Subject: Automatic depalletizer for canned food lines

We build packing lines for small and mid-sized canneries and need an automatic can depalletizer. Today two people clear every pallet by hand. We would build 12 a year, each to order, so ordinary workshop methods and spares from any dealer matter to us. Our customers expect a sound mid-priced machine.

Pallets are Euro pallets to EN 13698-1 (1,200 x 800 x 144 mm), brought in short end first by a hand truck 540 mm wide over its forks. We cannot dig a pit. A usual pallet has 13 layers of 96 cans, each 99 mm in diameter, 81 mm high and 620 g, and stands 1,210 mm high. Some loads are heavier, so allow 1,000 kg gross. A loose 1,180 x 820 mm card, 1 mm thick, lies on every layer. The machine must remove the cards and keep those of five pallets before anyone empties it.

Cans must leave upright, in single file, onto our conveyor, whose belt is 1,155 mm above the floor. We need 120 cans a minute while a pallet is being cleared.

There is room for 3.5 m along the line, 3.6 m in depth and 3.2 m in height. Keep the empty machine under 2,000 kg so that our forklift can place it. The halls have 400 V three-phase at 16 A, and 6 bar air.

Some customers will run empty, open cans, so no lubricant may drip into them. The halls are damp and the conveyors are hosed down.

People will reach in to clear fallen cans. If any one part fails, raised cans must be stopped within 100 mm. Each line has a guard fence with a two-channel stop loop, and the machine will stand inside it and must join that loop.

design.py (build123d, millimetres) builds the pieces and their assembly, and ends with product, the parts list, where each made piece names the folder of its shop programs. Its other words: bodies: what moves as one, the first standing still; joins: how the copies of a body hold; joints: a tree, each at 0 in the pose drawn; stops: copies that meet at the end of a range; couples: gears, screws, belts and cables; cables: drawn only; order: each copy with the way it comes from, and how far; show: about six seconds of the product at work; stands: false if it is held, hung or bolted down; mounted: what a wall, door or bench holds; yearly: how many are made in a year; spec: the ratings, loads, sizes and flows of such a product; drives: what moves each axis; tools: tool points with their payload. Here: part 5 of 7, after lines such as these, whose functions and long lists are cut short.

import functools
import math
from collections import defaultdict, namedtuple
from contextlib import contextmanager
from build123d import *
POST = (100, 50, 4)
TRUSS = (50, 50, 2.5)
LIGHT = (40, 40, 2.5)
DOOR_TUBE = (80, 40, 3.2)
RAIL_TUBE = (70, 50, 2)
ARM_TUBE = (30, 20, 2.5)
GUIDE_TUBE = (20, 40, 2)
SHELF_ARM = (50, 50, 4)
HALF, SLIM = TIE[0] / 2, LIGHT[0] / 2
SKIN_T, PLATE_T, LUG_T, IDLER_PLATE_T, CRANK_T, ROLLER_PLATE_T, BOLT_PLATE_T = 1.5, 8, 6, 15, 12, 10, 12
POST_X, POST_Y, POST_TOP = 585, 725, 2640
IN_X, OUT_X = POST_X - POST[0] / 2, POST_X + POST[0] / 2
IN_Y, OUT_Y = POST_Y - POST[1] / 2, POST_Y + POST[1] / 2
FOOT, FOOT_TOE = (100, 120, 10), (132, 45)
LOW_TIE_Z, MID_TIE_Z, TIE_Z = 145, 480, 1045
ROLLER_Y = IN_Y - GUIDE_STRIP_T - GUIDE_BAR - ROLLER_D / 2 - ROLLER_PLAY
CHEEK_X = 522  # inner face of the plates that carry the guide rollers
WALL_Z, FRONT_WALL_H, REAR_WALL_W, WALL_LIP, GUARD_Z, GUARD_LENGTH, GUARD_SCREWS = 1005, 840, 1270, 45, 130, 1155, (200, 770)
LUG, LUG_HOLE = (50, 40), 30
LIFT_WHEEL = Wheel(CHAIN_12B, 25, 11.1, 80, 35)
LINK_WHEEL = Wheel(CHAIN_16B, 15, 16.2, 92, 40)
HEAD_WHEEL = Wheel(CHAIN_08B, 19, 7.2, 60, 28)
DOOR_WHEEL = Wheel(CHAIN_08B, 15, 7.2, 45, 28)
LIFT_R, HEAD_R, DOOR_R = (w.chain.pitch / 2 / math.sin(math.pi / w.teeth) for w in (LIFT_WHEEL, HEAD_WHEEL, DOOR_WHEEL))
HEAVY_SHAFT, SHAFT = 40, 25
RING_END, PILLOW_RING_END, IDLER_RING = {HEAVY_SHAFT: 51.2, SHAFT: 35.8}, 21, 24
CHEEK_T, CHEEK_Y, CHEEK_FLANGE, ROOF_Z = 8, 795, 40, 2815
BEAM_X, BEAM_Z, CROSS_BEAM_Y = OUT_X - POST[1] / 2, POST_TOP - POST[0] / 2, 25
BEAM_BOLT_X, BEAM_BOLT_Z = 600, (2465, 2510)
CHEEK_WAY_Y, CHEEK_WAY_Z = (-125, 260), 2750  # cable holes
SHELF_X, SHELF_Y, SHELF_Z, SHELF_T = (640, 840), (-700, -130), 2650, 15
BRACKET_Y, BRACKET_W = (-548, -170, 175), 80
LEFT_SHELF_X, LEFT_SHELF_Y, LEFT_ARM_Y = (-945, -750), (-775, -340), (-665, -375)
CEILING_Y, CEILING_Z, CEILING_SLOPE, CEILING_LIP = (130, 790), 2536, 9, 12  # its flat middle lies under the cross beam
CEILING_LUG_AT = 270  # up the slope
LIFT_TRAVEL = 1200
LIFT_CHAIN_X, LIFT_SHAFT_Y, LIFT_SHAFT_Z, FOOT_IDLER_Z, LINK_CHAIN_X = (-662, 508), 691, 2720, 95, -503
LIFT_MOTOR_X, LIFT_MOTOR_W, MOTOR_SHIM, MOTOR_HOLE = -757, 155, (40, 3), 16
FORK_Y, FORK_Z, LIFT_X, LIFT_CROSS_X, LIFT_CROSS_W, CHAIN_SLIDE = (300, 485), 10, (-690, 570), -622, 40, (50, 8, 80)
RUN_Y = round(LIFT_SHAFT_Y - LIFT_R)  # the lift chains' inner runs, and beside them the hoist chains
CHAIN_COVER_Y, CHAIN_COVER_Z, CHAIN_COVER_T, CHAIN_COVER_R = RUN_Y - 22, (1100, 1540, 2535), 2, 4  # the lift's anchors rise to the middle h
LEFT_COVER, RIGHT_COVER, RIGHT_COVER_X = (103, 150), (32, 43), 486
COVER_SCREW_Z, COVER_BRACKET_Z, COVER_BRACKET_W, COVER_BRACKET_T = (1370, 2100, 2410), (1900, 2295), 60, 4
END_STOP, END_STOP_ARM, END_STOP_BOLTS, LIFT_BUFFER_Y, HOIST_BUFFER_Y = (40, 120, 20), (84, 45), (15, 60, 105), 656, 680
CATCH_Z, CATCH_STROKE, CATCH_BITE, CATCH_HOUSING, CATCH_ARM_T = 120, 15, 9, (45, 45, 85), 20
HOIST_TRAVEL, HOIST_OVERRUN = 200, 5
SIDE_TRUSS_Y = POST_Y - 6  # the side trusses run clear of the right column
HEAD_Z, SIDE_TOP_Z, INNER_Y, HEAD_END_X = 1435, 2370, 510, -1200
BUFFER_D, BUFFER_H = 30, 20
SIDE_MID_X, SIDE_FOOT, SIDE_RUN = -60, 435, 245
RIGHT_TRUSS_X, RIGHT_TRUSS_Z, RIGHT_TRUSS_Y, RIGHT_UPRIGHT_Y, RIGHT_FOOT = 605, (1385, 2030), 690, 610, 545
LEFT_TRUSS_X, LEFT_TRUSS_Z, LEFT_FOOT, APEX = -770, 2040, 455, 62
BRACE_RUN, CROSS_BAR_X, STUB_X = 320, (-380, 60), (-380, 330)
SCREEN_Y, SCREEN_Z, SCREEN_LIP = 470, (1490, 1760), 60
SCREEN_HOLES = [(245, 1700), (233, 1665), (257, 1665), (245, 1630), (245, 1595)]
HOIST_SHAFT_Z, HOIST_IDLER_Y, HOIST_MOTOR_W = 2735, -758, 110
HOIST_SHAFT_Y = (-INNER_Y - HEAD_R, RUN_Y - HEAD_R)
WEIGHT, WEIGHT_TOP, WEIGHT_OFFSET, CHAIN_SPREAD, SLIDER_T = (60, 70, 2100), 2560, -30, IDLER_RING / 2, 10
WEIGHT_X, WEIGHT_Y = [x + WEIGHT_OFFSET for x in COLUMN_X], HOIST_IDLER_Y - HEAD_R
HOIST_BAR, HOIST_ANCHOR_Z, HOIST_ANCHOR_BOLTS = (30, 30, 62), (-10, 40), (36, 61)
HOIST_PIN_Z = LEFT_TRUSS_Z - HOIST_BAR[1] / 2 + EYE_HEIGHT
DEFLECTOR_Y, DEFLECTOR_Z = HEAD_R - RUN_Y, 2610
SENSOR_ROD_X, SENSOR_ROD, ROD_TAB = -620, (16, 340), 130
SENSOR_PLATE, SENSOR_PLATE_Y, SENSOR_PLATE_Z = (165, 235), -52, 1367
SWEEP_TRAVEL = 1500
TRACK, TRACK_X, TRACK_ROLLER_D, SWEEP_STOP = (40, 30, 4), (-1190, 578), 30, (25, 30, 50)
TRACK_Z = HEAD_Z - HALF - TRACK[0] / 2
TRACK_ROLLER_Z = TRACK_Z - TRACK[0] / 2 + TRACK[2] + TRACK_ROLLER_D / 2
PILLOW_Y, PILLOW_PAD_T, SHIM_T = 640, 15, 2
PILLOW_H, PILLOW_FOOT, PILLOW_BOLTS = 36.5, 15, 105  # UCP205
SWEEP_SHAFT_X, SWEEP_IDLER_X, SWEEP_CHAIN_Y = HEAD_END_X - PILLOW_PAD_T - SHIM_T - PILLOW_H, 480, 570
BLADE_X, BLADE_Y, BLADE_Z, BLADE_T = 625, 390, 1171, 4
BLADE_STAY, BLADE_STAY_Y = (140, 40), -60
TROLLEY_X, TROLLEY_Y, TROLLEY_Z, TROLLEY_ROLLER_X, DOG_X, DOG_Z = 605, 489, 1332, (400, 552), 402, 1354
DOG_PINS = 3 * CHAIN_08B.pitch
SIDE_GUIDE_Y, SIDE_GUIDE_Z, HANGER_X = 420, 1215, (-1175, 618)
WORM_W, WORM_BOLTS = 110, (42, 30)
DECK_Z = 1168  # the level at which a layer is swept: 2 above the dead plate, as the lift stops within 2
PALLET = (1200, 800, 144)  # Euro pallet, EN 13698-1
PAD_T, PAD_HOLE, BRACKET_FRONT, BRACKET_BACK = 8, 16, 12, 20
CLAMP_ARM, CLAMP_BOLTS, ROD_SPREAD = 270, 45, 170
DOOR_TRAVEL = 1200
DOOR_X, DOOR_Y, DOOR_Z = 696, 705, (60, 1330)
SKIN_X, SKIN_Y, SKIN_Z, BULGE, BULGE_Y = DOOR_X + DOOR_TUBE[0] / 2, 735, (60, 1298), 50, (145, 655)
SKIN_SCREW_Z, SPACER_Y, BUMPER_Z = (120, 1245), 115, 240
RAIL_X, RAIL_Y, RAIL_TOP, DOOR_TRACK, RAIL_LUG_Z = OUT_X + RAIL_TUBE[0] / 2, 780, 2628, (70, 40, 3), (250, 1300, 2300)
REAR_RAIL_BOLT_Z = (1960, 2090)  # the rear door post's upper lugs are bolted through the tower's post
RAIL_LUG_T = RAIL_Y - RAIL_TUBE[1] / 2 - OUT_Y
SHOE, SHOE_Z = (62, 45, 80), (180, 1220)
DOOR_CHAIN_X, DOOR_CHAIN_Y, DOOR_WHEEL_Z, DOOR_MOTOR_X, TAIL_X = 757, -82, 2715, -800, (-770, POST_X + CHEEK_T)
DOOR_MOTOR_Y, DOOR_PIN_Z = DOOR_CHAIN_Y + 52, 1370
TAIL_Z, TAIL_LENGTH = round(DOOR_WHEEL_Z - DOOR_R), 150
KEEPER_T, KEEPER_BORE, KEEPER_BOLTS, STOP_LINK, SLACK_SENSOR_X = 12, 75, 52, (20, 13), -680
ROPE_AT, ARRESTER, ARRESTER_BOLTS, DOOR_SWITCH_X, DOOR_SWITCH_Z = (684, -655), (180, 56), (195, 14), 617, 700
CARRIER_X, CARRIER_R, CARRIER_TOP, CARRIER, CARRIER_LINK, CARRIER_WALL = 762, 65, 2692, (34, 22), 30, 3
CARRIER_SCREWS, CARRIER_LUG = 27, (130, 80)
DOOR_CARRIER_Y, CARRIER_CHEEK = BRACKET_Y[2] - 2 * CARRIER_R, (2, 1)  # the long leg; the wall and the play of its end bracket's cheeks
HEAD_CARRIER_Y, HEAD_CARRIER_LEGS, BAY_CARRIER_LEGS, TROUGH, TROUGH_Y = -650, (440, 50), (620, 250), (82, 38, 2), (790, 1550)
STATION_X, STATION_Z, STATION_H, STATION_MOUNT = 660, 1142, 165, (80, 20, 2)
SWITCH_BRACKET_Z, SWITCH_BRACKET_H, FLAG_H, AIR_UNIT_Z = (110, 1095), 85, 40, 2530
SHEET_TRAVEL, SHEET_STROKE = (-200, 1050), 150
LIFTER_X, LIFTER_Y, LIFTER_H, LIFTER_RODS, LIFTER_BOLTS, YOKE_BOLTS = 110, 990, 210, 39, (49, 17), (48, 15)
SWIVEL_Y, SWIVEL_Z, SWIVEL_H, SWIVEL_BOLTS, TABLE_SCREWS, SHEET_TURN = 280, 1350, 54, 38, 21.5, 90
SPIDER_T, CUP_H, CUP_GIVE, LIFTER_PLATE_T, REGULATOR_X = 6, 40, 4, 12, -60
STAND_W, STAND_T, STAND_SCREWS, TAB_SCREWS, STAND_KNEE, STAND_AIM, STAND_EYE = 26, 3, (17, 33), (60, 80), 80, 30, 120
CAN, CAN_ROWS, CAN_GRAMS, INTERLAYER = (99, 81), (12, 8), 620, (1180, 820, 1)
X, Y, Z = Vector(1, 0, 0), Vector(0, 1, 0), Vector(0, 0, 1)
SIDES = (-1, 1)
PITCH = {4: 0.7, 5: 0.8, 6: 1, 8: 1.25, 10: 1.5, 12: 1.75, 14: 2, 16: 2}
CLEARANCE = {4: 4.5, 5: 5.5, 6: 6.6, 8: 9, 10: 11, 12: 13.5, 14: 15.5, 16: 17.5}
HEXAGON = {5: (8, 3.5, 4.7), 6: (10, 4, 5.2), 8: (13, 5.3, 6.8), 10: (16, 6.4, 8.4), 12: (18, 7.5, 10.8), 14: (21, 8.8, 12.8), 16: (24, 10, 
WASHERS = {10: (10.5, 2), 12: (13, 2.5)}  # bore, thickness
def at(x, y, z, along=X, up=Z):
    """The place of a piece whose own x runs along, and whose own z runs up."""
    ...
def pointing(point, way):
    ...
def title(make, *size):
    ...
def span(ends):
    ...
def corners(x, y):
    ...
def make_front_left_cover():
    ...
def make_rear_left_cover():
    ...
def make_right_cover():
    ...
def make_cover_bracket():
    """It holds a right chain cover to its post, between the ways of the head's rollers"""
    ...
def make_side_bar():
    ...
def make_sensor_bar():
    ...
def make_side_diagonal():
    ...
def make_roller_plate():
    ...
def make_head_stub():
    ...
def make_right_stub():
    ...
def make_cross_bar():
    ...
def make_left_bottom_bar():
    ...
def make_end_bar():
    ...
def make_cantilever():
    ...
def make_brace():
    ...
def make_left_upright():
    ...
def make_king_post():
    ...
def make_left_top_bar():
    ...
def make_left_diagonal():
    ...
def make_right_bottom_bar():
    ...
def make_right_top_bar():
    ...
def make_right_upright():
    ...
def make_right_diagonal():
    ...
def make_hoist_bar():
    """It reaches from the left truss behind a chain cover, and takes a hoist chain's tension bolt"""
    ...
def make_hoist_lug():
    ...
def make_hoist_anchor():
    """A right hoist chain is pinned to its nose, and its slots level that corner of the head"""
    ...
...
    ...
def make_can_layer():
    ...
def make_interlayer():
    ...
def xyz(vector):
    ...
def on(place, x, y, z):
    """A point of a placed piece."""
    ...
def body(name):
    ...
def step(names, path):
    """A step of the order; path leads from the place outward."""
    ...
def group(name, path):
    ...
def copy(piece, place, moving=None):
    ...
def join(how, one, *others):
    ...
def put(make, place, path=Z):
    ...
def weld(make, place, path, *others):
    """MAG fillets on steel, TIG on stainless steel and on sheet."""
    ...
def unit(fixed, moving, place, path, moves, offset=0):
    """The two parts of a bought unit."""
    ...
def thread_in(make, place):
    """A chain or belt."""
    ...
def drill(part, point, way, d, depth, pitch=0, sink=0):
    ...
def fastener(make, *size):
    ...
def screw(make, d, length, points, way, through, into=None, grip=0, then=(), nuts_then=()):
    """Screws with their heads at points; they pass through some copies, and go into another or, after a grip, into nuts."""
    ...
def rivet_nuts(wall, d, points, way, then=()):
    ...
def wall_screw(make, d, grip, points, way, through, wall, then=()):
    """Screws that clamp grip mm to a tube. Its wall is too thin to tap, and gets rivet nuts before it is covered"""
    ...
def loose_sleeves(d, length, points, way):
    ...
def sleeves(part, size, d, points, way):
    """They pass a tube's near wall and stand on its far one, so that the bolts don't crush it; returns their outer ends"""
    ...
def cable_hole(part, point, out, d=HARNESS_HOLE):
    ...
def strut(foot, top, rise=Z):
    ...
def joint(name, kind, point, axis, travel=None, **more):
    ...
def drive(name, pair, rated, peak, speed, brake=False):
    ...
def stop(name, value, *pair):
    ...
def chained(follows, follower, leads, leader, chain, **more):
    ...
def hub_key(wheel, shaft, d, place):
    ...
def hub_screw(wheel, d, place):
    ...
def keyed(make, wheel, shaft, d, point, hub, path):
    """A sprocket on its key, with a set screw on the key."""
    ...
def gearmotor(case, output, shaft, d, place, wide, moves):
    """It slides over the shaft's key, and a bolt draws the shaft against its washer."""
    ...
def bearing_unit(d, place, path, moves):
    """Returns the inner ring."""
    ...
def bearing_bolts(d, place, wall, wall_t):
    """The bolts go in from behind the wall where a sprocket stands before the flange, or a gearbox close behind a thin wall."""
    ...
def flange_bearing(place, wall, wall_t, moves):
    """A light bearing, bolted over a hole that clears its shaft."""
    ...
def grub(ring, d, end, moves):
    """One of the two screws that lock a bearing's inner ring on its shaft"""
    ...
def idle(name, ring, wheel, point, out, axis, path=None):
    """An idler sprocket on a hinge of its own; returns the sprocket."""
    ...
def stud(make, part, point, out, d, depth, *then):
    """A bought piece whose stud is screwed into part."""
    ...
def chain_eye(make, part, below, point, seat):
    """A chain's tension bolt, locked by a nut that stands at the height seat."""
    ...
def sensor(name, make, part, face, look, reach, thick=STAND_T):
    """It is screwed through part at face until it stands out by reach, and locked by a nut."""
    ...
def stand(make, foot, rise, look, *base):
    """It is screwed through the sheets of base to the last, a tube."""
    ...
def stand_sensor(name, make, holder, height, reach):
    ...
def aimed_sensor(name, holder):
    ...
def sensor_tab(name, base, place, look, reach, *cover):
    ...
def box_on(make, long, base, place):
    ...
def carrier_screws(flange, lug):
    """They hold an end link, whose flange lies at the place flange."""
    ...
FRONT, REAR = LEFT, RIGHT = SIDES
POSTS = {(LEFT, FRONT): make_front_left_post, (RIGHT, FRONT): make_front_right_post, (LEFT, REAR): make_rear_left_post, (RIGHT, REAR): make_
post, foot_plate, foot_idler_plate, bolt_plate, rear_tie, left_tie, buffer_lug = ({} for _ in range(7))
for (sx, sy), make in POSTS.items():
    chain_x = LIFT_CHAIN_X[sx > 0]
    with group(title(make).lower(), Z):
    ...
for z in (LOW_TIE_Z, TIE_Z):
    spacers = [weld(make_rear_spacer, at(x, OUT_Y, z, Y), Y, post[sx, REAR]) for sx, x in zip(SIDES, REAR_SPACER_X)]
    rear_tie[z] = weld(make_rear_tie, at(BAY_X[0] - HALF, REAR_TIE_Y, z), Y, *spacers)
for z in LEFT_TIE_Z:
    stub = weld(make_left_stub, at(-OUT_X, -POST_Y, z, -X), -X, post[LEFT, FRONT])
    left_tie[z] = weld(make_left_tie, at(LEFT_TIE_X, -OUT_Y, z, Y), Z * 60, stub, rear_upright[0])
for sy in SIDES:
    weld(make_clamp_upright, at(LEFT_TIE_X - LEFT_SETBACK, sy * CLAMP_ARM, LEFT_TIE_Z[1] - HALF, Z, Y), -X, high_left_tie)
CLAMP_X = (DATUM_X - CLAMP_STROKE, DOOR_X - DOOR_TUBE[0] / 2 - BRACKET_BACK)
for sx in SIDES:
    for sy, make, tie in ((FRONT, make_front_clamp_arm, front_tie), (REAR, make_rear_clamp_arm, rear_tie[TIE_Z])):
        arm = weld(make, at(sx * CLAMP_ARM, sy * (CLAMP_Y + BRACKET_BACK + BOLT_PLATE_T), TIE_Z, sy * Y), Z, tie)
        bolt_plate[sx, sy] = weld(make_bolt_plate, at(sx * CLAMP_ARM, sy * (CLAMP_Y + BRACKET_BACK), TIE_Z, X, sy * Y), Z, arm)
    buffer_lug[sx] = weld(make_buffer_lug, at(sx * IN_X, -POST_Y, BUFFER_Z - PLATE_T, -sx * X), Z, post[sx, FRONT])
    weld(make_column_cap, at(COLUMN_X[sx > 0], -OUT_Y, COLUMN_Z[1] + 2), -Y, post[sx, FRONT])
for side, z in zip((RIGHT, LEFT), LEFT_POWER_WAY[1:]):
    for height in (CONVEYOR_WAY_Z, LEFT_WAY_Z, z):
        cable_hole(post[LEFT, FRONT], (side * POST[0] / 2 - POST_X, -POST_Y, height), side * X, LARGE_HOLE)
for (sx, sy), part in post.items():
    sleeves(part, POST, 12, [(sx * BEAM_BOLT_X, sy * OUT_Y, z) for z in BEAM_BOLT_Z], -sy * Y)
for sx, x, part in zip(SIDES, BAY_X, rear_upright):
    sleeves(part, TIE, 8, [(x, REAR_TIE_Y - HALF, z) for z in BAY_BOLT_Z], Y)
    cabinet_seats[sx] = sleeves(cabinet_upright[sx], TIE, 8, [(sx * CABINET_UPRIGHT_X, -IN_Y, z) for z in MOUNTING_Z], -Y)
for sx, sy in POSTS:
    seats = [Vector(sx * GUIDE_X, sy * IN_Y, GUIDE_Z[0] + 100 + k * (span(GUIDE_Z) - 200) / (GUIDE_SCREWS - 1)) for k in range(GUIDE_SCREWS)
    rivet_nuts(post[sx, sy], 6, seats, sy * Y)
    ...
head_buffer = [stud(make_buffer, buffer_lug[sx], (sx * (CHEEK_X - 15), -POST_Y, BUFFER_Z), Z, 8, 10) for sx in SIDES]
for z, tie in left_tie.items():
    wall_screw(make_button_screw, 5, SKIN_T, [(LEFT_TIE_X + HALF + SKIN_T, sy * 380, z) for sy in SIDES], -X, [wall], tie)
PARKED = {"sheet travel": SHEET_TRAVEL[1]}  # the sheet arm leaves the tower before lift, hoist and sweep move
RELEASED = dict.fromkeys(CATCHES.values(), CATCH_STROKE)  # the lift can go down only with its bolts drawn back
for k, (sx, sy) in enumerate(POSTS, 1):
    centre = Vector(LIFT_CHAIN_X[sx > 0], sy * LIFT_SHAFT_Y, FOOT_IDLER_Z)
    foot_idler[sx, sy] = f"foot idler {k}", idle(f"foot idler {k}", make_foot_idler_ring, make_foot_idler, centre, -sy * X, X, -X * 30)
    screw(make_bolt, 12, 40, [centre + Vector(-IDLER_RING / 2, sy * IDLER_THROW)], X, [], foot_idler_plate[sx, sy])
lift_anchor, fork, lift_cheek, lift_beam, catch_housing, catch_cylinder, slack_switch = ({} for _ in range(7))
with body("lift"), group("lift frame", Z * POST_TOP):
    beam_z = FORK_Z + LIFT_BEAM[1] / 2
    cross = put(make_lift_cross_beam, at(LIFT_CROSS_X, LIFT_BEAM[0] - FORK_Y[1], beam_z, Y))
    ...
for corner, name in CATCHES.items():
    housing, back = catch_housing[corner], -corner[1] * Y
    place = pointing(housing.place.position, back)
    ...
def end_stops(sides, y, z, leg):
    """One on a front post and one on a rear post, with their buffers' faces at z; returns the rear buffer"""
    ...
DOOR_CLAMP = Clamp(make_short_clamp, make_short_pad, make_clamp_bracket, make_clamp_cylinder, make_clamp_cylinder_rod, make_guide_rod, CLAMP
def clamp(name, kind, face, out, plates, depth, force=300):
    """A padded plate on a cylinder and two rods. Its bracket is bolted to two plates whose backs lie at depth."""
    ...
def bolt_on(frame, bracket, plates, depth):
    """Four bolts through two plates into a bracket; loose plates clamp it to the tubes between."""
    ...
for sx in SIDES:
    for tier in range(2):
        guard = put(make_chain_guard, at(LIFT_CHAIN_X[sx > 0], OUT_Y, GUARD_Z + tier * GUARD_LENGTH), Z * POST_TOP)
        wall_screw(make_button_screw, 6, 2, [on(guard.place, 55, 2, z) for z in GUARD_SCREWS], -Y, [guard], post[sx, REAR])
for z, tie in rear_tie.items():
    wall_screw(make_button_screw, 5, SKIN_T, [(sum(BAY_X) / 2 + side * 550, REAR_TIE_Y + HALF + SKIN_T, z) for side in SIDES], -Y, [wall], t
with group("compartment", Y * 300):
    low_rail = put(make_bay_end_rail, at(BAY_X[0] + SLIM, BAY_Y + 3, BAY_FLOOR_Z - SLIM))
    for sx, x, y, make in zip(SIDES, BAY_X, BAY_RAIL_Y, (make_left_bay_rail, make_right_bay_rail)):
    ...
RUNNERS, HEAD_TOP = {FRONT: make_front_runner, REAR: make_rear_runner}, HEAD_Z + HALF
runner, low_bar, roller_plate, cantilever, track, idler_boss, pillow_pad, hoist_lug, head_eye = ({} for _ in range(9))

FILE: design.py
with body("hoist"), group("head", Z * 1500):
    end_bar = put(make_end_bar, at(HEAD_END_X + HALF, -IN_Y, HEAD_Z, Y))
    for sy in SIDES:
        runner[sy] = weld(RUNNERS[sy], at(HEAD_END_X + 2 * HALF, sy * INNER_Y, HEAD_Z), Z, end_bar)
        cantilever[sy] = weld(make_cantilever, at(HEAD_END_X, sy * POST_Y, HEAD_Z), Z, end_bar)
    for x in CROSS_BAR_X:
        weld(make_cross_bar, at(x, HALF - INNER_Y, HEAD_Z, Y), Z, *runner.values())
    left_bar = weld(make_left_bottom_bar, at(LEFT_TRUSS_X, HALF - INNER_Y, HEAD_Z, Y), Z, *runner.values())
    for sy in SIDES:  # side trusses
        y = sy * SIDE_TRUSS_Y
        stubs = [weld(make_head_stub, at(x, sy * (INNER_Y + HALF), HEAD_Z, sy * Y), Z, runner[sy]) for x in STUB_X]
        if sy == FRONT:
            head_lug = weld(make_carrier_lug, at(STUB_X[1] - CARRIER[1] / 2, HEAD_CARRIER_Y, HEAD_TOP, Z, -X), Z, stubs[1])
        low_bar[sy] = weld(make_sensor_bar if sy == FRONT else make_side_bar, at(-CHEEK_X, y, HEAD_Z), Z, *stubs)
        struts = [weld(make_side_diagonal, strut((SIDE_MID_X + sx * SIDE_FOOT, y, HEAD_TOP), (SIDE_MID_X + sx * (SIDE_FOOT - SIDE_RUN), y, SIDE_TOP_Z - HALF)), Z, low_bar[sy])
                  for sx in SIDES]
        top_bar = weld(make_side_bar, at(-CHEEK_X, y, SIDE_TOP_Z), Z, *struts)
        for sx in SIDES:
            for z, part in ((HEAD_Z, low_bar[sy]), (SIDE_TOP_Z, top_bar)):
                roller_plate[sx, sy, z] = weld(make_roller_plate, at(sx * CHEEK_X, y, z, sy * Y, sx * X), sx * X, part)
        hoist_lug[sy] = weld(make_hoist_lug, at(WEIGHT_X[1] - sy * CHAIN_SPREAD + LUG_T / 2, sy * RUN_Y, SIDE_TOP_Z, sy * Y, X), Z, top_bar)
        track[sy] = weld(make_sweep_track, at(TRACK_X[0], sy * (INNER_Y + HALF), TRACK_Z, X, -sy * Y), -Z, runner[sy])
        idler_boss[sy] = weld(make_idler_boss, at(SWEEP_IDLER_X, sy * (INNER_Y + HALF), HEAD_Z, X, sy * Y), sy * Y, runner[sy])
        pillow_pad[sy] = weld(make_pillow_pad, at(HEAD_END_X, sy * PILLOW_Y, HEAD_Z, Y, -X), -X, end_bar)
    weld(make_sweep_motor_plate, at(SWEEP_SHAFT_X, OUT_Y, HEAD_Z, X, Y), Y, cantilever[REAR])

    flush_x = LEFT_TRUSS_X - HALF + SLIM  # left truss
    uprights = [weld(make_left_upright, at(LEFT_TRUSS_X, sy * POST_Y, HEAD_TOP, Z, Y), Z, cantilever[sy]) for sy in SIDES]
    king_post = weld(make_king_post, at(LEFT_TRUSS_X, 0, HEAD_TOP, Z, Y), Z, left_bar)
    left_struts = [weld(make_left_diagonal, strut((flush_x, sy * LEFT_FOOT, HEAD_TOP), (flush_x, sy * APEX, LEFT_TRUSS_Z - HALF)), Z, left_bar) for sy in SIDES]
    top_bar = weld(make_left_top_bar, at(LEFT_TRUSS_X, -OUT_Y, LEFT_TRUSS_Z, Y), Z, king_post, *uprights, *left_struts)
    hoist_bar = {sy: weld(make_hoist_bar, at(LEFT_TRUSS_X + HALF, sy * RUN_Y, LEFT_TRUSS_Z), X, top_bar) for sy in SIDES}
    rod_nut = weld(fastener(make_nut, SENSOR_ROD[0]), at(SENSOR_ROD_X, -INNER_Y, HEAD_TOP, Y), Z, runner[FRONT])
    for sy, upright in zip(SIDES, uprights):
        x = LEFT_TRUSS_X - HALF
        weld(make_brace, strut((x - BRACE_RUN, sy * POST_Y, HEAD_TOP), (x, sy * POST_Y, HEAD_TOP + BRACE_RUN)), -X, cantilever[sy], upright)

    low, high = RIGHT_TRUSS_Z  # right truss
    stubs = [weld(make_right_stub, at(RIGHT_TRUSS_X - 2 * HALF, sy * (INNER_Y + HALF), HEAD_Z, sy * Y), Z, runner[sy]) for sy in SIDES]
    uprights = [weld(make_right_upright, at(RIGHT_TRUSS_X, sy * RIGHT_UPRIGHT_Y, low + HALF, Z, Y), X, stub) for sy, stub in zip(SIDES, stubs)]
    right_bar = weld(make_right_bottom_bar, at(RIGHT_TRUSS_X, -RIGHT_TRUSS_Y, low, Y), X, *uprights)
    uprights.append(weld(make_right_upright, at(RIGHT_TRUSS_X, 0, low + HALF, Z, Y), Z, right_bar))
    struts = [weld(make_right_diagonal, strut((RIGHT_TRUSS_X, sy * RIGHT_FOOT, low + HALF), (RIGHT_TRUSS_X, sy * APEX, high - HALF)), X, right_bar) for sy in SIDES]
    weld(make_right_top_bar, at(RIGHT_TRUSS_X, -RIGHT_TRUSS_Y, high, Y), Z, *uprights, *struts)
    sensor_plate = weld(make_sensor_plate, at(RIGHT_TRUSS_X - HALF, SENSOR_PLATE_Y, SENSOR_PLATE_Z, -X), -X, right_bar)

    for (sx, sy, z), part in roller_plate.items():
        stud(make_guide_roller, part, (sx * (CHEEK_X + ROLLER_PLATE_T), sy * ROLLER_Y, z), sx * X, 10, ROLLER_PLATE_T, sy * Y)
    for sy in SIDES:
        left_x, right_x = (x - sy * CHAIN_SPREAD for x in WEIGHT_X)
        seat = LEFT_TRUSS_Z + HOIST_BAR[1] / 2
        washer = put(fastener(make_washer, 12), at(left_x, sy * RUN_Y, seat))
        head_eye[LEFT, sy] = chain_eye(make_long_chain_eye, hoist_bar[sy], washer, (left_x, sy * RUN_Y, HOIST_PIN_Z), seat + WASHERS[12][1])
        head_eye[RIGHT, sy] = put(make_hoist_anchor, at(right_x - sy * LUG_T / 2, sy * RUN_Y, HOIST_PIN_Z, sy * Y, sy * X), -X)
        drill(head_eye[RIGHT, sy], head_eye[RIGHT, sy].place.position, sy * X, 4.5, LUG_T)
        screw(make_button_screw, 8, 16, [(right_x - LUG_T / 2, sy * (RUN_Y + y), SIDE_TOP_Z) for y in HOIST_ANCHOR_BOLTS], X, [], hoist_lug[sy])
    x = LEFT_TRUSS_X - HALF
    screen = put(make_head_screen, at(x, SCREEN_Y, SCREEN_Z[0], X, -Y), -X)
    wall_screw(make_button_screw, 5, 2, [(x - 2, 0, SCREEN_Z[0] + 40), (x - 2, 0, SCREEN_Z[1] - 40)], X, [screen], king_post)
    for part in left_struts:
        wall_screw(make_button_screw, 5, 2, [(x - 2, *tuple(on(part.place, 90, 0, 0))[1:])], X, [screen], part)
    for sy in SIDES:
        for y, z in SCREEN_HOLES:
            drill(screen, (x, sy * y, z), -X, CLEARANCE[8], 2)
    duct = put(make_head_duct, at(LEFT_TRUSS_X + HALF, SCREEN_Y, HEAD_Z, X, -Y), X)
    wall_screw(make_button_screw, 5, SKIN_T, [(LEFT_TRUSS_X + HALF + SKIN_T, sy * 300, HEAD_Z + 10) for sy in SIDES], -X, [duct], left_bar)

    joint("sweep", "slide", (BLADE_X, 0, TROLLEY_Z), -X, (0, SWEEP_TRAVEL), after=PARKED)
    dog = {}
    with body("sweep"), group("trolley", -X * 1900):
        beam, cheeks = put(make_trolley_beam, at(TROLLEY_X - SLIM, -TROLLEY_Y, TROLLEY_Z, Y)), {}
        for sy in SIDES:
            cheeks[sy] = weld(make_trolley_cheek, at(TROLLEY_X, sy * TROLLEY_Y + ROLLER_PLATE_T * (sy == REAR), TROLLEY_Z, X, -Y), sy * Y, beam)
            arm = weld(make_trolley_arm, at(DOG_X, sy * (TROLLEY_Y + ROLLER_PLATE_T), DOG_Z - PLATE_T, sy * X), sy * Y, cheeks[sy])
            dog[sy] = weld(make_chain_dog, at(DOG_X, sy * SWEEP_CHAIN_Y + LUG_T / 2, DOG_Z, X, -Y), Z, arm)
            for side in SIDES:
                drill(dog[sy], (DOG_X + side * DOG_PINS / 2, sy * SWEEP_CHAIN_Y - LUG_T / 2, HEAD_Z - HEAD_R), Y, 4.5, LUG_T)
        for sy in SIDES:
            for x in TROLLEY_ROLLER_X[::-1]:
                roller = stud(make_track_roller, cheeks[sy], (x, sy * (TROLLEY_Y + ROLLER_PLATE_T), TRACK_ROLLER_Z), sy * Y, 10, ROLLER_PLATE_T)
        blade = weld(make_blade, at(BLADE_X, BLADE_Y, BLADE_Z, X, -Y), -Z, beam)
        stay = weld(make_blade_stay, at(TROLLEY_X, BLADE_STAY_Y, TROLLEY_Z - SLIM), X, beam, blade)
        for side in SIDES:
            drill(stay, (BLADE_X + BLADE_T, BLADE_STAY_Y + side * 35, TROLLEY_Z), -X, 16, STAND_T)
    for sy in SIDES:
        face, back = TROLLEY_ROLLER_X[0] - SWEEP_TRAVEL - TRACK_ROLLER_D / 2 - BUFFER_H, INNER_Y + HALF - TRACK[2]
        with group(f"sweep stop {1 + (sy == REAR)}", -X):
            end_stop = put(make_sweep_stop, at(face - SWEEP_STOP[2], sy * (back - SWEEP_STOP[0] / 2), TRACK_Z, X, sy * Z))
            end_buffer = stud(make_buffer, end_stop, (face, sy * (back - BUFFER_D / 2 - 0.5), TRACK_Z), X, 8, 10)
        screw(make_button_screw, 8, 16, [(face - x, sy * (INNER_Y + HALF), TRACK_Z) for x in (22, 40)], -sy * Y, [track[sy]], end_stop)
        y, guide_top = sy * SIDE_GUIDE_Y, SIDE_GUIDE_Z + GUIDE_TUBE[1] / 2
        hangers = []
        for x, make, part, z in zip(HANGER_X, (make_long_hanger, make_short_hanger), (end_bar, right_bar), (HEAD_Z, low)):
            hangers.append(put(make, at(x, y, guide_top), -Z))
            screw(make_bolt, 8, 70, sleeves(part, TRUSS, 8, [(x, y, z + HALF)], -Z), -Z, [part], hangers[-1])
        guide = put(make_side_guide, at(HANGER_X[0] - 14, y, SIDE_GUIDE_Z), -Z)
        for x, hanger in zip(HANGER_X, hangers):
            screw(make_bolt, 8, 70, sleeves(guide, GUIDE_TUBE, 8, [(x, y, guide_top - GUIDE_TUBE[1])], Z), Z, [guide], hanger)
    stop("sweep", SWEEP_TRAVEL, roller, end_buffer)

    joint("sweep shaft", "hinge", (SWEEP_SHAFT_X, 0, HEAD_Z), Y)
    shims = {sy: put(make_pillow_shim, pad.place * Pos(0, 0, PILLOW_PAD_T), -X) for sy, pad in pillow_pad.items()}
    with group("sweep drive", -X):
        with body("sweep shaft"):
            shaft = put(make_sweep_shaft, at(SWEEP_SHAFT_X, -PILLOW_Y - HALF, HEAD_Z, Y))
        with body("sweep shaft"):
            wheels = {sy: keyed(make_sprocket, HEAD_WHEEL, shaft, SHAFT, (SWEEP_SHAFT_X, sy * SWEEP_CHAIN_Y, HEAD_Z), sy * Y, sy * Y * 320) for sy in SIDES}
        for sy in SIDES:
            ring = unit(make_pillow_block, make_pillow_block_ring, at(SWEEP_SHAFT_X, sy * PILLOW_Y, HEAD_Z, -Z, Y), sy * Y * 400, "sweep shaft")[1]
            grub(ring, SHAFT, PILLOW_RING_END, "sweep shaft")
    for sy in SIDES:
        washers = [put(fastener(make_washer, 10), shims[sy].place * Pos(0, side * PILLOW_BOLTS / 2, SHIM_T + PILLOW_FOOT), -X) for side in SIDES]
        screw(make_bolt, 10, 30, [on(washer.place, 0, 0, WASHERS[10][1]) for washer in washers], X, [shims[sy]], pillow_pad[sy])
    SWEEP_MOTOR = at(SWEEP_SHAFT_X, OUT_Y + PLATE_T, HEAD_Z, -X, Y)
    drive("sweep", gearmotor(make_worm_motor, make_worm_motor_output, shaft, SHAFT, SWEEP_MOTOR, WORM_W, "sweep shaft"), 1230, 2200, 200, True)
    screw(make_bolt, 8, 20, [on(SWEEP_MOTOR, x, y, -PLATE_T) for x, y in corners(*WORM_BOLTS)], Y, [])
    for sy, name in zip(SIDES, ("front sweep idler", "rear sweep idler")):
        wheel = idle(name, make_idler_ring, make_idler, (SWEEP_IDLER_X, sy * SWEEP_CHAIN_Y, HEAD_Z), sy * Y, Y, Z)
        screw(make_bolt, 12, 40, [(SWEEP_IDLER_X, sy * (SWEEP_CHAIN_Y + IDLER_RING / 2), HEAD_Z)], -sy * Y, [], idler_boss[sy])
        chain = thread_in(make_sweep_chain, at(SWEEP_SHAFT_X, sy * SWEEP_CHAIN_Y, HEAD_Z, X, -Y))
        chained("sweep shaft", wheels[sy], "sweep", dog[sy], chain, ratio=math.degrees(1 / HEAD_R))
        chained(name, wheel, "sweep shaft", wheels[sy], chain)

    holders = [stand(make_tall_stand, (x, HALF - SIDE_TRUSS_Y, HEAD_TOP), Z, Y, low_bar[FRONT]) for x in (-175, -120)]
    stand_sensor("head clear", make_photocell, holders[1], STAND_EYE, 55)  # it holds the hoist while anything reaches in across the head
    aimed_sensor("blade passing", stand(make_aimed_stand, (-150, HALF - INNER_Y, HEAD_TOP), Z, Y, runner[FRONT]))
    stand_sensor("sweep end", make_proximity_sensor, stand(make_short_stand, (HEAD_END_X + 2 * HALF, -TROLLEY_Y - 1, HEAD_Z - HALF), -Z, X, end_bar), 85, 21)
    sensor("sweep home", make_proximity_sensor, track[FRONT], (TROLLEY_ROLLER_X[1], TRACK[2] - INNER_Y - HALF, TRACK_Z), Y, -1, TRACK[2])
    d = SENSOR_ROD[0]
    put(make_sensor_rod, rod_nut.place * Pos(0, 0, PITCH[d]), Z * 40)
    for k in (1, 2):
        put(fastener(make_nut, d), rod_nut.place * Pos(0, 0, k * HEXAGON[d][2]), Z * SENSOR_ROD[1])
    tab = put(make_rod_tab, rod_nut.place * Pos(0, 0, 3 * HEXAGON[d][2]), Z * SENSOR_ROD[1])
    put(fastener(make_nut, d), tab.place * Pos(0, 0, STAND_T), Z * SENSOR_ROD[1])
    sensor("dead plate clear", make_photocell, tab, on(tab.place, ROD_TAB, 0, 0), -Z, 50)
    sensor("sheet gone", make_photocell, sensor_plate, on(sensor_plate.place, 25, -35, 0), -Z, 6)  # the sweep waits until the interlayer is off
    HEAD_BOX = box_on(make_sensor_box, SENSOR_BOX[0], runner[FRONT], at(150, -INNER_Y, HEAD_TOP))
    HEAD_CARRIER = put(make_head_carrier, at(STUB_X[1] + CARRIER_R, HEAD_CARRIER_Y, HEAD_TOP + CARRIER_LUG[0] - CARRIER_LINK + HEAD_CARRIER_LEGS[0], X, -Y), [Y * 150, Z * 1000]).place
    carrier_screws(HEAD_CARRIER * Pos(-CARRIER_OUT, -HEAD_CARRIER_LEGS[0], 0), head_lug)
stop("hoist", 0, low_bar[FRONT], head_buffer[0])
stop("hoist", HOIST_TRAVEL + HOIST_OVERRUN, roller_plate[RIGHT, REAR, HEAD_Z], end_stops((RIGHT, RIGHT), HOIST_BUFFER_Y, HEAD_TOP + HOIST_TRAVEL + HOIST_OVERRUN, Z))
sensor_tab("hoist up", post[RIGHT, FRONT], at(IN_X, sum(TAB_SCREWS) / 2 - POST_Y, RIGHT_TRUSS_Z[1] + HOIST_TRAVEL + 15, -Y, -X), X, 41)
for sy, left in zip(SIDES, (make_front_left_cover, make_rear_left_cover)):
    cover = put(left, at(-OUT_X, sy * CHAIN_COVER_Y, CHAIN_COVER_Z[0]), [-X * 3, Z * 1600])
    wall_screw(make_bolt, 8, CHAIN_COVER_T, [(-OUT_X - CHAIN_COVER_T, sy * POST_Y, z) for z in COVER_SCREW_Z], X, [cover], post[LEFT, sy])
    if sy == FRONT:
        sensor_tab("lift up", post[LEFT, FRONT], at(-OUT_X - CHAIN_COVER_T, 70 - POST_Y, LIFT_TRAVEL + CATCH_Z + 15, -Y, -X), X, 26, cover)  # it reads the catch's housing
    back, brackets = sy * (CHAIN_COVER_Y + RIGHT_COVER[1]), {}
    for z in COVER_BRACKET_Z:
        brackets[z] = put(make_cover_bracket, at(IN_X, back, z + sy * COVER_BRACKET_W / 2, -X, -sy * Z), [-X * 15, -sy * Y * 300, Z * 900])
        spots = [(IN_X - COVER_BRACKET_T, sy * POST_Y, z + side * 17) for side in SIDES]
        wall_screw(make_button_screw, 5, COVER_BRACKET_T, spots, X, [brackets[z]], post[RIGHT, sy], then=[-X * 100, sy * Y * 200])
    cover = put(make_right_cover, at(RIGHT_COVER_X, max(back, sy * CHAIN_COVER_Y), CHAIN_COVER_Z[0]), Z * 1600)
    for z, bracket in brackets.items():
        screw(make_button_screw, 5, 12, [(RIGHT_COVER_X + 20, back + sy * COVER_BRACKET_T, z)], -sy * Y, [bracket, cover], grip=COVER_BRACKET_T + CHAIN_COVER_T, nuts_then=[X * 40])

# ---------------------------------------------------------------- the load

*LOW_LAYERS, STACK_Z, STACK_TOP = [FORK_Z + PALLET[2] + k * (CAN[1] + INTERLAYER[2]) for k in range(4)]
LAYER_UP = DECK_Z - STACK_Z  # the lift's travel that brings the top layer to the deck
CUP_Z = SWIVEL_Z - SWIVEL_H - SPIDER_T - CUP_H
SHEET_UP = CUP_Z - SHEET_STROKE + CUP_GIVE - STACK_TOP  # its travel at which the cups meet the sheet, at the end of their stroke
with body("lift"):
    below = join("rests", put(make_pallet, at(0, 0, FORK_Z), X * 1400), *fork.values())
    for z in LOW_LAYERS:
        below = join("rests", put(make_can_layer, at(0, 0, z), X * 1400), below)
        below = join("rests", put(make_interlayer, at(0, 0, z + CAN[1]), X * 1400), below)
    with body(joint("layer", "slide", (0, 0, STACK_Z), -X, (0, SWEEP_TRAVEL), loose=True, after={**PARKED, **RELEASED, "lift": LAYER_UP})):
        put(make_can_layer, at(0, 0, STACK_Z), X * 1400)
    with body(joint("interlayer", "turn-slide", (LIFTER_X, SWIVEL_Y + SHEET_TRAVEL[0], STACK_TOP), Y, about=xyz(-Z), loose=True,
                    range={"slide": [0, span(SHEET_TRAVEL) + WALL_LIP], "turn": [0, SHEET_TURN]},
                    after={**PARKED, **RELEASED, "hoist": HOIST_TRAVEL, "lift": LAYER_UP, "interlayer.turn": SHEET_TURN})):
        put(make_interlayer, at(0, 0, STACK_Z + CAN[1]), X * 1400)

# ---------------------------------------------------------------- door and its rails

box_on(make_door_switch, DOOR_SWITCH[0], post[RIGHT, FRONT], at(DOOR_SWITCH_X, -IN_Y, DOOR_SWITCH_Z, Z, Y))
joint("door", "slide", (DOOR_X, 0, DOOR_Z[0]), Z, (0, DOOR_TRAVEL))

with body("door"), group("door leaf", X * 400):
    inner_x, low = SKIN_X - SLIM, DOOR_Z[0] + DOOR_TUBE[1]
    bottom_bar = put(make_door_bottom_bar, at(DOOR_X, -DOOR_Y, DOOR_Z[0] + SLIM, Y))
    stile = {sy: weld(make_door_stile, at(DOOR_X, sy * (DOOR_Y - SLIM), low, Z, sy * Y), Z, bottom_bar) for sy in SIDES}
    uprights = [weld(make_door_upright, at(inner_x, sy * CLAMP_ARM, low, Z, Y), Z, bottom_bar) for sy in SIDES]
    top_bar = weld(make_door_top_bar, at(DOOR_X, -DOOR_Y, DOOR_Z[1] - SLIM, Y), Z, *stile.values(), *uprights)
    door_lug = weld(make_door_lug, at(DOOR_CHAIN_X, DOOR_CHAIN_Y + LUG_T / 2, DOOR_Z[1], X, -Y), Z, top_bar)
    drill(door_lug, (DOOR_CHAIN_X, DOOR_CHAIN_Y - LUG_T / 2, DOOR_PIN_Z), Y, 4.5, LUG_T)
    spacers = []
    for z in SKIN_SCREW_Z:
        rung = weld(make_door_rung, at(inner_x, SLIM - CLAMP_ARM, z, Y), X, *uprights)
        spacers += [weld(make_skin_spacer, pointing((SKIN_X, sy * SPACER_Y, z), X), X, rung) for sy in SIDES]
    for z in (BUMPER_Z, TIE_Z):
        for sy, upright in zip(SIDES, uprights):
            weld(make_door_packer, at(inner_x - LIGHT[0], sy * CLAMP_ARM, z - 30, Z, Y), -X, upright)
    depth = BRACKET_BACK + DOOR_TUBE[0] + BOLT_PLATE_T
    clamp("door clamp", DOOR_CLAMP, (CLAMP_X[1], 0), X, None, depth)
    frame = at(CLAMP_X[1], 0, BUMPER_Z, Y, X)
    bolt_on(frame, put(make_pallet_bumper, frame * Pos(0, 0, BRACKET_FRONT), -X), None, depth)
    # A second suspension: should the chain fail, the reel locks its rope to the shelf and stops the door within 100
    arrester = put(make_load_arrester, at(*ROPE_AT, DOOR_Z[1] - DOOR_TUBE[1], Y), -X)
    drill(top_bar, arrester.place.position, Z, 16, DOOR_TUBE[1])
    wall_screw(make_bolt, 8, PLATE_T, [on(arrester.place, ARRESTER_BOLTS[0], side * ARRESTER_BOLTS[1], -PLATE_T) for side in SIDES], Z, [arrester], top_bar)
    box_on(make_door_tag, DOOR_SWITCH[0], stile[FRONT], at(DOOR_X - DOOR_TUBE[0] / 2, SLIM - DOOR_Y, DOOR_SWITCH_Z, Z, -X))
    part = put(make_door_carrier_end, at(SKIN_X, DOOR_CARRIER_Y, SKIN_SCREW_Z[1], X, -Y), X)
    wall_screw(make_button_screw, 5, CARRIER_WALL, [on(part.place, CARRIER_WALL, 0, side * CARRIER_SCREWS) for side in SIDES], -X, [part], rung)
    skin = put(make_door_skin, at(SKIN_X, 0, SKIN_Z[0]), X)
    weld(make_door_flag, at(SKIN_X + SKIN_T, SKIN_Y, SWITCH_BRACKET_Z[0] - FLAG_H / 2), X, skin)
    for spacer in spacers:
        screw(make_button_screw, 6, 16, [on(spacer.place, 0, 0, BULGE + SKIN_T)], -X, [skin], spacer)
    for sy in SIDES:
        wall_screw(make_button_screw, 6, SKIN_T, [(SKIN_X + SKIN_T, sy * (DOOR_Y - SLIM), z) for z in SKIN_SCREW_Z], -X, [skin], stile[sy])
        facing = Vector(span(BULGE_Y), sy * BULGE, 0).normalized()
        for y, z in [(CLAMP_ARM + side * CLAMP_BOLTS, z) for side in SIDES for z in (BUMPER_Z, TIE_Z)]:  # a socket reaches the bolts through the skin
            drill(skin, Vector(SKIN_X + BULGE * (BULGE_Y[1] - y) / span(BULGE_Y), sy * y, z) - facing, facing, 30, 4)
        for z in SHOE_Z:
            shoe = put(make_door_shoe, at(DOOR_X, sy * (DOOR_Y + SHOE[1] / 2), z - SHOE[2] / 2, Z, sy * Y), sy * Y)
            wall_screw(make_sunk_screw, 8, SHOE[1], [(DOOR_X, sy * (DOOR_Y + SHOE[1]), z + side * 20) for side in SIDES], -sy * Y, [shoe], stile[sy])
        seat = Vector(DOOR_X, sy * (DOOR_Y - SLIM), DOOR_Z[0])
        rivet_nuts(bottom_bar, 8, [seat], Z)
        put(make_door_buffer, pointing(seat, -Z), -Z)

RAIL_WAY = {FRONT: [], REAR: [-X * 32]}
RAIL_OUT_X, RAIL_OUT_Y = RAIL_X + RAIL_TUBE[0] / 2, RAIL_Y + RAIL_TUBE[1] / 2
for sy, make in zip(SIDES, (make_front_door_post, make_rear_door_post)):
    with group(title(make).lower(), [sy * Y * 42, X]):
        rail = put(make, at(RAIL_X, sy * RAIL_Y, 0, Z, Y))
        part = weld(make_door_track, at(DOOR_X, sy * (RAIL_Y - RAIL_TUBE[1] / 2), 2 * FOOT[2], Z, -sy * Y), -sy * Y, rail)
        x, y, _ = on(part.place, 0, 0, (DOOR_TRACK[1] + DOOR_TRACK[2]) / 2)
        door_stop = weld(make_door_stop, at(x, y, SHOE_Z[1] + SHOE[2] / 2 + DOOR_TRAVEL + BUFFER_H), -sy * Y, part)
        lugs = [weld(make_rail_lug, at(OUT_X, sy * OUT_Y, z, -X, sy * Y), -X, rail) for z in (RAIL_LUG_Z if sy == FRONT else RAIL_LUG_Z[:2] + REAR_RAIL_BOLT_Z)]
        if sy == FRONT:
            mount = weld(make_station_mount, at(STATION_X, -RAIL_OUT_Y - STATION_MOUNT[1] / 2, STATION_Z - STATION_H / 2, Z, Y), -Y, rail)
        else:
            brackets = [weld(make_bracket, at(RAIL_OUT_X, RAIL_Y - 15, z - SWITCH_BRACKET_H / 2), X, rail)
                        for make_bracket, z in zip((make_low_switch_bracket, make_switch_bracket), SWITCH_BRACKET_Z)]
        door_buffer = stud(make_buffer, door_stop, door_stop.place.position, -Z, 8, 10)
    for lug in lugs:
        seat = on(lug.place, LUG_HOLE, 0, RAIL_LUG_T)
        if round(seat.Z) in REAR_RAIL_BOLT_Z:
            put(fastener(make_nut, 8), pointing(seat, Y), Y * 15)
        else:
            wall_screw(make_bolt, 8, RAIL_LUG_T, [seat], -sy * Y, [lug], post[RIGHT, sy], then=RAIL_WAY[sy])
stop("door", DOOR_TRAVEL, shoe, door_buffer)
for name, bracket, z in zip(("door shut", "door open"), brackets, SWITCH_BRACKET_Z):
    sensor(name, make_proximity_sensor, bracket, (SKIN_X + 10, RAIL_Y - 15, z), -Y, RAIL_Y - 20 - SKIN_Y)
place = at(STATION_X, -RAIL_OUT_Y - STATION_MOUNT[1], STATION_Z, X, -Y)
station = copy(make_button_station, place)
step([station.name] + [copy(make_station_button, place * Pos(0, side * 33, 60)).name for side in SIDES], -Y)
wall_screw(make_cap_screw, 5, 44, [on(place, x, y, 44) for x, y in corners(26, 66)], Y, [station], mount)
air_unit = put(make_air_unit, at(RAIL_OUT_X, RAIL_Y, AIR_UNIT_Z, Y, X), X)
wall_screw(make_button_screw, 5, 3, [on(air_unit.place, -12, side * 48, 3) for side in SIDES], -X, [air_unit], rail)

# ---------------------------------------------------------------- top frame and its drives

LIFT_SHAFTS, HOIST_SHAFTS = {FRONT: "front lift shaft", REAR: "rear lift shaft"}, {FRONT: "hoist shaft", REAR: "idler shaft"}
top_beam, cheek, ring, shafts, lift_wheel, link_wheel, hoist_wheel = ({} for _ in range(7))
for sy in SIDES:
    joint(LIFT_SHAFTS[sy], "hinge", (0, sy * LIFT_SHAFT_Y, LIFT_SHAFT_Z), X)
    joint(HOIST_SHAFTS[sy], "hinge", (0, HOIST_SHAFT_Y[sy > 0], HOIST_SHAFT_Z), X)


@contextmanager
def top_side(sx, make_beam, make_cheek):
    """A beam with its cheek and what else is welded on."""
    with group(title(make_beam).lower(), Z * 250):
        top_beam[sx] = put(make_beam, at(sx * BEAM_X, PLATE_T - IN_Y, BEAM_Z, Y, X))
        plates = [weld(make_beam_plate, at(sx * BEAM_X, sy * (IN_Y - PLATE_T / 2) + sx * PLATE_T / 2, BEAM_Z, sx * X, -sx * Y), sy * Y, top_beam[sx]) for sy in SIDES]
        cheek[sx] = weld(make_cheek, at(sx * POST_X, sx * CHEEK_Y, POST_TOP, sx * X, -sx * Y), Z, top_beam[sx], *plates)
        yield
    for sy, part in zip(SIDES, plates):
        bolts = [(sx * BEAM_BOLT_X, sy * (IN_Y - PLATE_T), z) for z in BEAM_BOLT_Z]
        screw(make_bolt, 12, 70, bolts, sy * Y, [part, post[sx, sy]], grip=PLATE_T + POST[1], then=[-sy * Y * 100, -sx * X * 400])


def bolt_to_beam(part, sx):
    wall_screw(make_bolt, 8, PLATE_T, [on(part.place, y, z, PLATE_T) for y, z in corners(48, 28)], sx * X, [part], top_beam[sx], then=[-sx * X * 400])


with top_side(LEFT, make_left_beam, make_left_cheek):
    shelf_arms = [weld(make_shelf_arm, at(-OUT_X, y, BEAM_Z - HALF, -X), -X, top_beam[LEFT]) for y in LEFT_ARM_Y]
    door_motor_plate = weld(make_door_motor_plate, at(DOOR_MOTOR_X, DOOR_MOTOR_Y, DOOR_WHEEL_Z, X, -Y), -X, top_beam[LEFT], cheek[LEFT])
    deflector_stub = {LEFT: weld(make_left_deflector_stub, pointing((-OUT_X, DEFLECTOR_Y, DEFLECTOR_Z), -X), -X, top_beam[LEFT])}
with top_side(RIGHT, make_right_beam, make_right_cheek):
    place = at(POST_X + CHEEK_T, DOOR_CHAIN_Y + IDLER_RING / 2 + IDLER_PLATE_T, POST_TOP, X, -Y)
    door_idler_plate = weld(make_door_idler_plate, place, X, top_beam[RIGHT], cheek[RIGHT])
with group("deflector arm", -X * 20):
    part = put(make_cross_plate, at(POST_X, DEFLECTOR_Y, BEAM_Z, Y, -X))
    deflector_stub[RIGHT] = weld(make_right_deflector_stub, pointing((POST_X - PLATE_T, DEFLECTOR_Y, DEFLECTOR_Z), -X), -X, part)
bolt_to_beam(part, RIGHT)
deflector = {}
for sx, name in zip(SIDES, ("left deflector", "right deflector")):
    centre = Vector(WEIGHT_X[sx > 0] + CHAIN_SPREAD, DEFLECTOR_Y, DEFLECTOR_Z)
    deflector[sx] = name, idle(name, make_idler_ring, make_idler, centre, -X, X)
    screw(make_bolt, 12, 40, [centre - X * IDLER_RING / 2], X, [], deflector_stub[sx])
for y in CHEEK_WAY_Y:
    cable_hole(cheek[RIGHT], (POST_X + CHEEK_T, y, CHEEK_WAY_Z), X)
with group("ceiling", Z * 400):
    ceiling, lugs = put(make_ceiling, at(0, 0, CEILING_Z)), {}
    for sx, sy in POSTS:
        wing = at(sx * POST_X, sy * CEILING_Y[0], CEILING_Z) * Rot(sy * CEILING_SLOPE, 0, 0)
        lugs[sx, sy] = weld(make_fixing_lug, wing * at(0, sy * CEILING_LUG_AT, SKIN_T, Z, -sx * X), Z, ceiling)
for (sx, sy), lug in lugs.items():
    wall_screw(make_bolt, 8, LUG_T, [on(lug.place, LUG_HOLE, 0, LUG_T)], sx * X, [lug], top_beam[sx], then=[Z * 400])
with group("cross beam", Z * 400):
    cross_beam = put(make_cross_beam, at(PLATE_T - POST_X, CROSS_BEAM_Y, BEAM_Z, X, -Y))
    plates = [weld(make_cross_plate, at(sx * POST_X, CROSS_BEAM_Y, BEAM_Z, Y, -sx * X), sx * X, cross_beam) for sx in SIDES]
for sx, part in zip(SIDES, plates):
    bolt_to_beam(part, sx)
part = put(make_chain_slide, at(LINK_CHAIN_X - CHAIN_SLIDE[2] / 2, CROSS_BEAM_Y, POST_TOP + CHAIN_SLIDE[1] / 2))
wall_screw(make_sunk_screw, 5, CHAIN_SLIDE[1], [(LINK_CHAIN_X + side * 28, CROSS_BEAM_Y, POST_TOP + CHAIN_SLIDE[1]) for side in SIDES], -Z, [part], cross_beam)

# The frame stands complete before the shafts go in, and each bearing is threaded on by itself.
for sy, make, start in ((FRONT, make_hoist_shaft, WEIGHT_X[0]), (REAR, make_idler_shaft, WEIGHT_X[0] - 2 * CHAIN_SPREAD)):
    name, y = HOIST_SHAFTS[sy], HOIST_SHAFT_Y[sy > 0]
    seats = {sx: at(sx * (POST_X + CHEEK_T), y, HOIST_SHAFT_Z, sx * Y, sx * X) for sx in SIDES}
    ring[RIGHT, name] = flange_bearing(seats[RIGHT], cheek[RIGHT], CHEEK_T, name)
    with body(name):  # the shaft is pushed through the left cheek and its inner sprocket into the right bearing
        place = at(WEIGHT_X[1] - sy * CHAIN_SPREAD, y, HOIST_SHAFT_Z, Z, X)
        hoist_wheel[RIGHT, sy] = put(make_sprocket, place)
        with group(name + " set", -X * 1500):
            shafts[name] = put(make, at(start, y, HOIST_SHAFT_Z))
            hub_key(HEAD_WHEEL, shafts[name], SHAFT, place)
        hub_screw(HEAD_WHEEL, SHAFT, place)
    ring[LEFT, name] = flange_bearing(seats[LEFT], cheek[LEFT], CHEEK_T, name)
for sy, make, start in ((FRONT, make_front_lift_shaft, LIFT_MOTOR_X - LIFT_MOTOR_W + 10), (REAR, make_rear_lift_shaft, LIFT_CHAIN_X[0] - 20)):
    name, y = LIFT_SHAFTS[sy], sy * LIFT_SHAFT_Y
    with group(name + " set", sy * Y * 200):
        with body(name):
            shafts[name] = put(make, at(start, y, LIFT_SHAFT_Z))
            link_wheel[sy] = keyed(make_link_sprocket, LINK_WHEEL, shafts[name], HEAVY_SHAFT, (LINK_CHAIN_X, y, LIFT_SHAFT_Z), X, -X * 450)
            lift_wheel[RIGHT, sy] = keyed(make_lift_sprocket, LIFT_WHEEL, shafts[name], HEAVY_SHAFT, (LIFT_CHAIN_X[1], y, LIFT_SHAFT_Z), -X, X)
        for sx in SIDES:
            ring[sx, name] = bearing_unit(HEAVY_SHAFT, at(sx * POST_X, y, LIFT_SHAFT_Z, -sx * (Y + Z).normalized(), -sx * X), sx * X * 400, name)
    for sx in SIDES:
        bearing_bolts(HEAVY_SHAFT, ring[sx, name].place, cheek[sx], CHEEK_T)
    with body(name):
        lift_wheel[LEFT, sy] = keyed(make_lift_sprocket, LIFT_WHEEL, shafts[name], HEAVY_SHAFT, (LIFT_CHAIN_X[0], y, LIFT_SHAFT_Z), X, -X * 300)
for sy, name in HOIST_SHAFTS.items():
    with body(name):
        hoist_wheel[LEFT, sy] = keyed(make_sprocket, HEAD_WHEEL, shafts[name], SHAFT, (WEIGHT_X[0] - sy * CHAIN_SPREAD, HOIST_SHAFT_Y[sy > 0], HOIST_SHAFT_Z), X, -X)
for (sx, name), part in ring.items():
    d = HEAVY_SHAFT if name in LIFT_SHAFTS.values() else SHAFT
    grub(part, d, RING_END[d], name)

DOOR_MOTOR = at(DOOR_MOTOR_X, DOOR_MOTOR_Y, DOOR_WHEEL_Z, -X, Y)
joint("door shaft", "hinge", DOOR_MOTOR.position, -Y)
with group("door drive", Y):
    with body("door shaft"):
        shaft = put(make_door_shaft, at(DOOR_MOTOR_X, DOOR_CHAIN_Y - 10, DOOR_WHEEL_Z, Y))
    drive("door", gearmotor(make_worm_motor, make_worm_motor_output, shaft, SHAFT, DOOR_MOTOR, WORM_W, "door shaft"), 1550, 2800, 160, True)
screw(make_bolt, 8, 20, [on(DOOR_MOTOR, x, y, -PLATE_T) for x, y in corners(*WORM_BOLTS)], Y, [door_motor_plate])
with group("tail tube", -X * 1400):
    part = put(make_tail_tube, at(TAIL_X[0], DOOR_CHAIN_Y, TAIL_Z))
    lug = weld(make_fixing_lug, at(-POST_X - CHEEK_T, DOOR_CHAIN_Y - ARM_TUBE[0] / 2, TAIL_Z, -Y, -X), -Y, part)
screw(make_button_screw, 8, 16, [on(lug.place, LUG_HOLE, 0, LUG_T)], X, [lug], cheek[LEFT])
with body("door shaft"):
    door_wheel = keyed(make_door_sprocket, DOOR_WHEEL, shaft, SHAFT, (DOOR_MOTOR_X, DOOR_CHAIN_Y, DOOR_WHEEL_Z), Y, -Y * 40)
place = at(DOOR_MOTOR_X, DOOR_CHAIN_Y + KEEPER_T / 2, DOOR_WHEEL_Z, X, -Y)
spots = [on(place, -KEEPER_BOLTS, 0, 0), on(place, 0, -KEEPER_BOLTS, 0)]
loose_sleeves(8, round(DOOR_MOTOR_Y - PLATE_T - place.position.Y), spots, Y)
screw(make_bolt, 8, 70, [spot - Y * KEEPER_T for spot in spots], Y, [put(make_chain_keeper, place, -Y * 40)], door_motor_plate)
# It loses the chain when that sags behind the sprocket, and stops a door that has come down on something
sensor("door chain", make_proximity_sensor, door_motor_plate, (SLACK_SENSOR_X, DOOR_MOTOR_Y - PLATE_T, round(DOOR_WHEEL_Z + DOOR_R)), -Y, 30, PLATE_T)
centre = Vector(DOOR_CHAIN_X - HEAD_R, DOOR_CHAIN_Y, DOOR_WHEEL_Z + DOOR_R - HEAD_R)
wheel = idle("door idler", make_idler_ring, make_idler, centre, -Y, -Y)
screw(make_bolt, 12, 40, [centre - Y * IDLER_RING / 2], Y, [], door_idler_plate)
chain = thread_in(make_door_chain, at(DOOR_MOTOR_X, DOOR_CHAIN_Y, DOOR_WHEEL_Z, X, -Y))
chained("door idler", wheel, "door", door_lug, chain, ratio=math.degrees(1 / HEAD_R))
chained("door shaft", door_wheel, "door idler", wheel, chain)

left_shelf = put(make_left_shelf, at(LEFT_SHELF_X[0], LEFT_SHELF_Y[0], BEAM_Z), -X * 220)
for y, arm in zip(LEFT_ARM_Y, shelf_arms):
    bolts = sleeves(arm, SHELF_ARM, 12, [(x, y, BEAM_Z - SHELF_ARM[1]) for x in (LEFT_SHELF_X[0] + 40, LEFT_SHELF_X[1] - 40)], Z)
    screw(make_bolt, 12, 60, bolts, Z, [arm], left_shelf)
LIFT_MOTOR = at(LIFT_MOTOR_X, -LIFT_SHAFT_Y, LIFT_SHAFT_Z, Y, -X)
# The gearbox takes its line from the shaft: each foot is shimmed to within 0.05, and its bolt has 2 of play all round
for x, z in LIFT_FEET:
    seat = on(LIFT_MOTOR, x, LIFT_FOOT + MOTOR_SHIM[1], z)
    drill(left_shelf, seat, -Z, MOTOR_HOLE, SHELF_T)
    put(make_motor_shim, at(*seat, X if z > LIFT_MOTOR_W / 2 else -X), Z * 20)
pair = gearmotor(make_lift_motor, make_lift_motor_output, shafts[LIFT_SHAFTS[FRONT]], HEAVY_SHAFT, LIFT_MOTOR, LIFT_MOTOR_W, LIFT_SHAFTS[FRONT])
drive("lift", pair, 12800, 19000, 103, True)  # 1,030 N m on a radius of 76, less 5% for the chains
washers = [put(fastener(make_washer, 12), pointing(on(LIFT_MOTOR, x, LIFT_SHAFT_Z - BEAM_Z, z), -Z), -Z) for x, z in LIFT_FEET]
screw(make_bolt, 12, 40, [on(washer.place, 0, 0, WASHERS[12][1]) for washer in washers], Z, [])

guard = put(make_bearing_guard, at(POST_X + CHEEK_T + 1, -IN_Y, POST_TOP, Y, X), X * 40)
wall_screw(make_bolt, 8, 2, [on(guard.place, y, 2, 18) for y in (26, 50)], -Z, [guard], top_beam[RIGHT])
brackets = []
for y in BRACKET_Y:
    brackets.append(put(make_shelf_bracket, at(OUT_X, y + BRACKET_W / 2, SHELF_Z, X, -Y), X))
    wall_screw(make_bolt, 8, CHEEK_T, [(OUT_X + CHEEK_T, y + dy, BEAM_Z + dz) for dy, dz in corners(22, 21)], -X, [brackets[-1]], top_beam[RIGHT])
right_shelf = put(make_right_shelf, at(SHELF_X[0], SHELF_Y[0], SHELF_Z), X * 200)
for y, bracket in zip(BRACKET_Y[:2], brackets):
    screw(make_bolt, 8, 20, [(x, y, SHELF_Z - CHEEK_T) for x in (OUT_X + 55, OUT_X + 135)], Z, [bracket], right_shelf)
rope_eye = stud(make_eye_bolt, right_shelf, (*ROPE_AT, SHELF_Z), -Z, 10, 17)
DOOR_CARRIER = at(CARRIER_X, DOOR_CARRIER_Y + CARRIER_R, CARRIER_TOP, Y, X)
unit(make_cable_carrier, make_carrier_plate, DOOR_CARRIER, Z, "frame", CARRIER[0] / 2)
screw(make_button_screw, 5, 12, [(CARRIER_X, BRACKET_Y[2] + side * CARRIER_SCREWS, SHELF_Z + CARRIER_WALL) for side in SIDES], -Z, [], brackets[2])

HOIST_MOTOR = at(SHELF_X[0], HOIST_SHAFT_Y[0], HOIST_SHAFT_Z, Y, X)
pair = gearmotor(make_hoist_motor, make_hoist_motor_output, shafts[HOIST_SHAFTS[FRONT]], SHAFT, HOIST_MOTOR, HOIST_MOTOR_W, HOIST_SHAFTS[FRONT])
drive("hoist", pair, 2800, 5000, 190, True)
screw(make_bolt, 8, 25, [on(HOIST_MOTOR, x, HOIST_FOOT - SHELF_T, z) for x, z in HOIST_FEET], Z, [right_shelf])

# ---------------------------------------------------------------- columns, counterweights and chains

column = {}
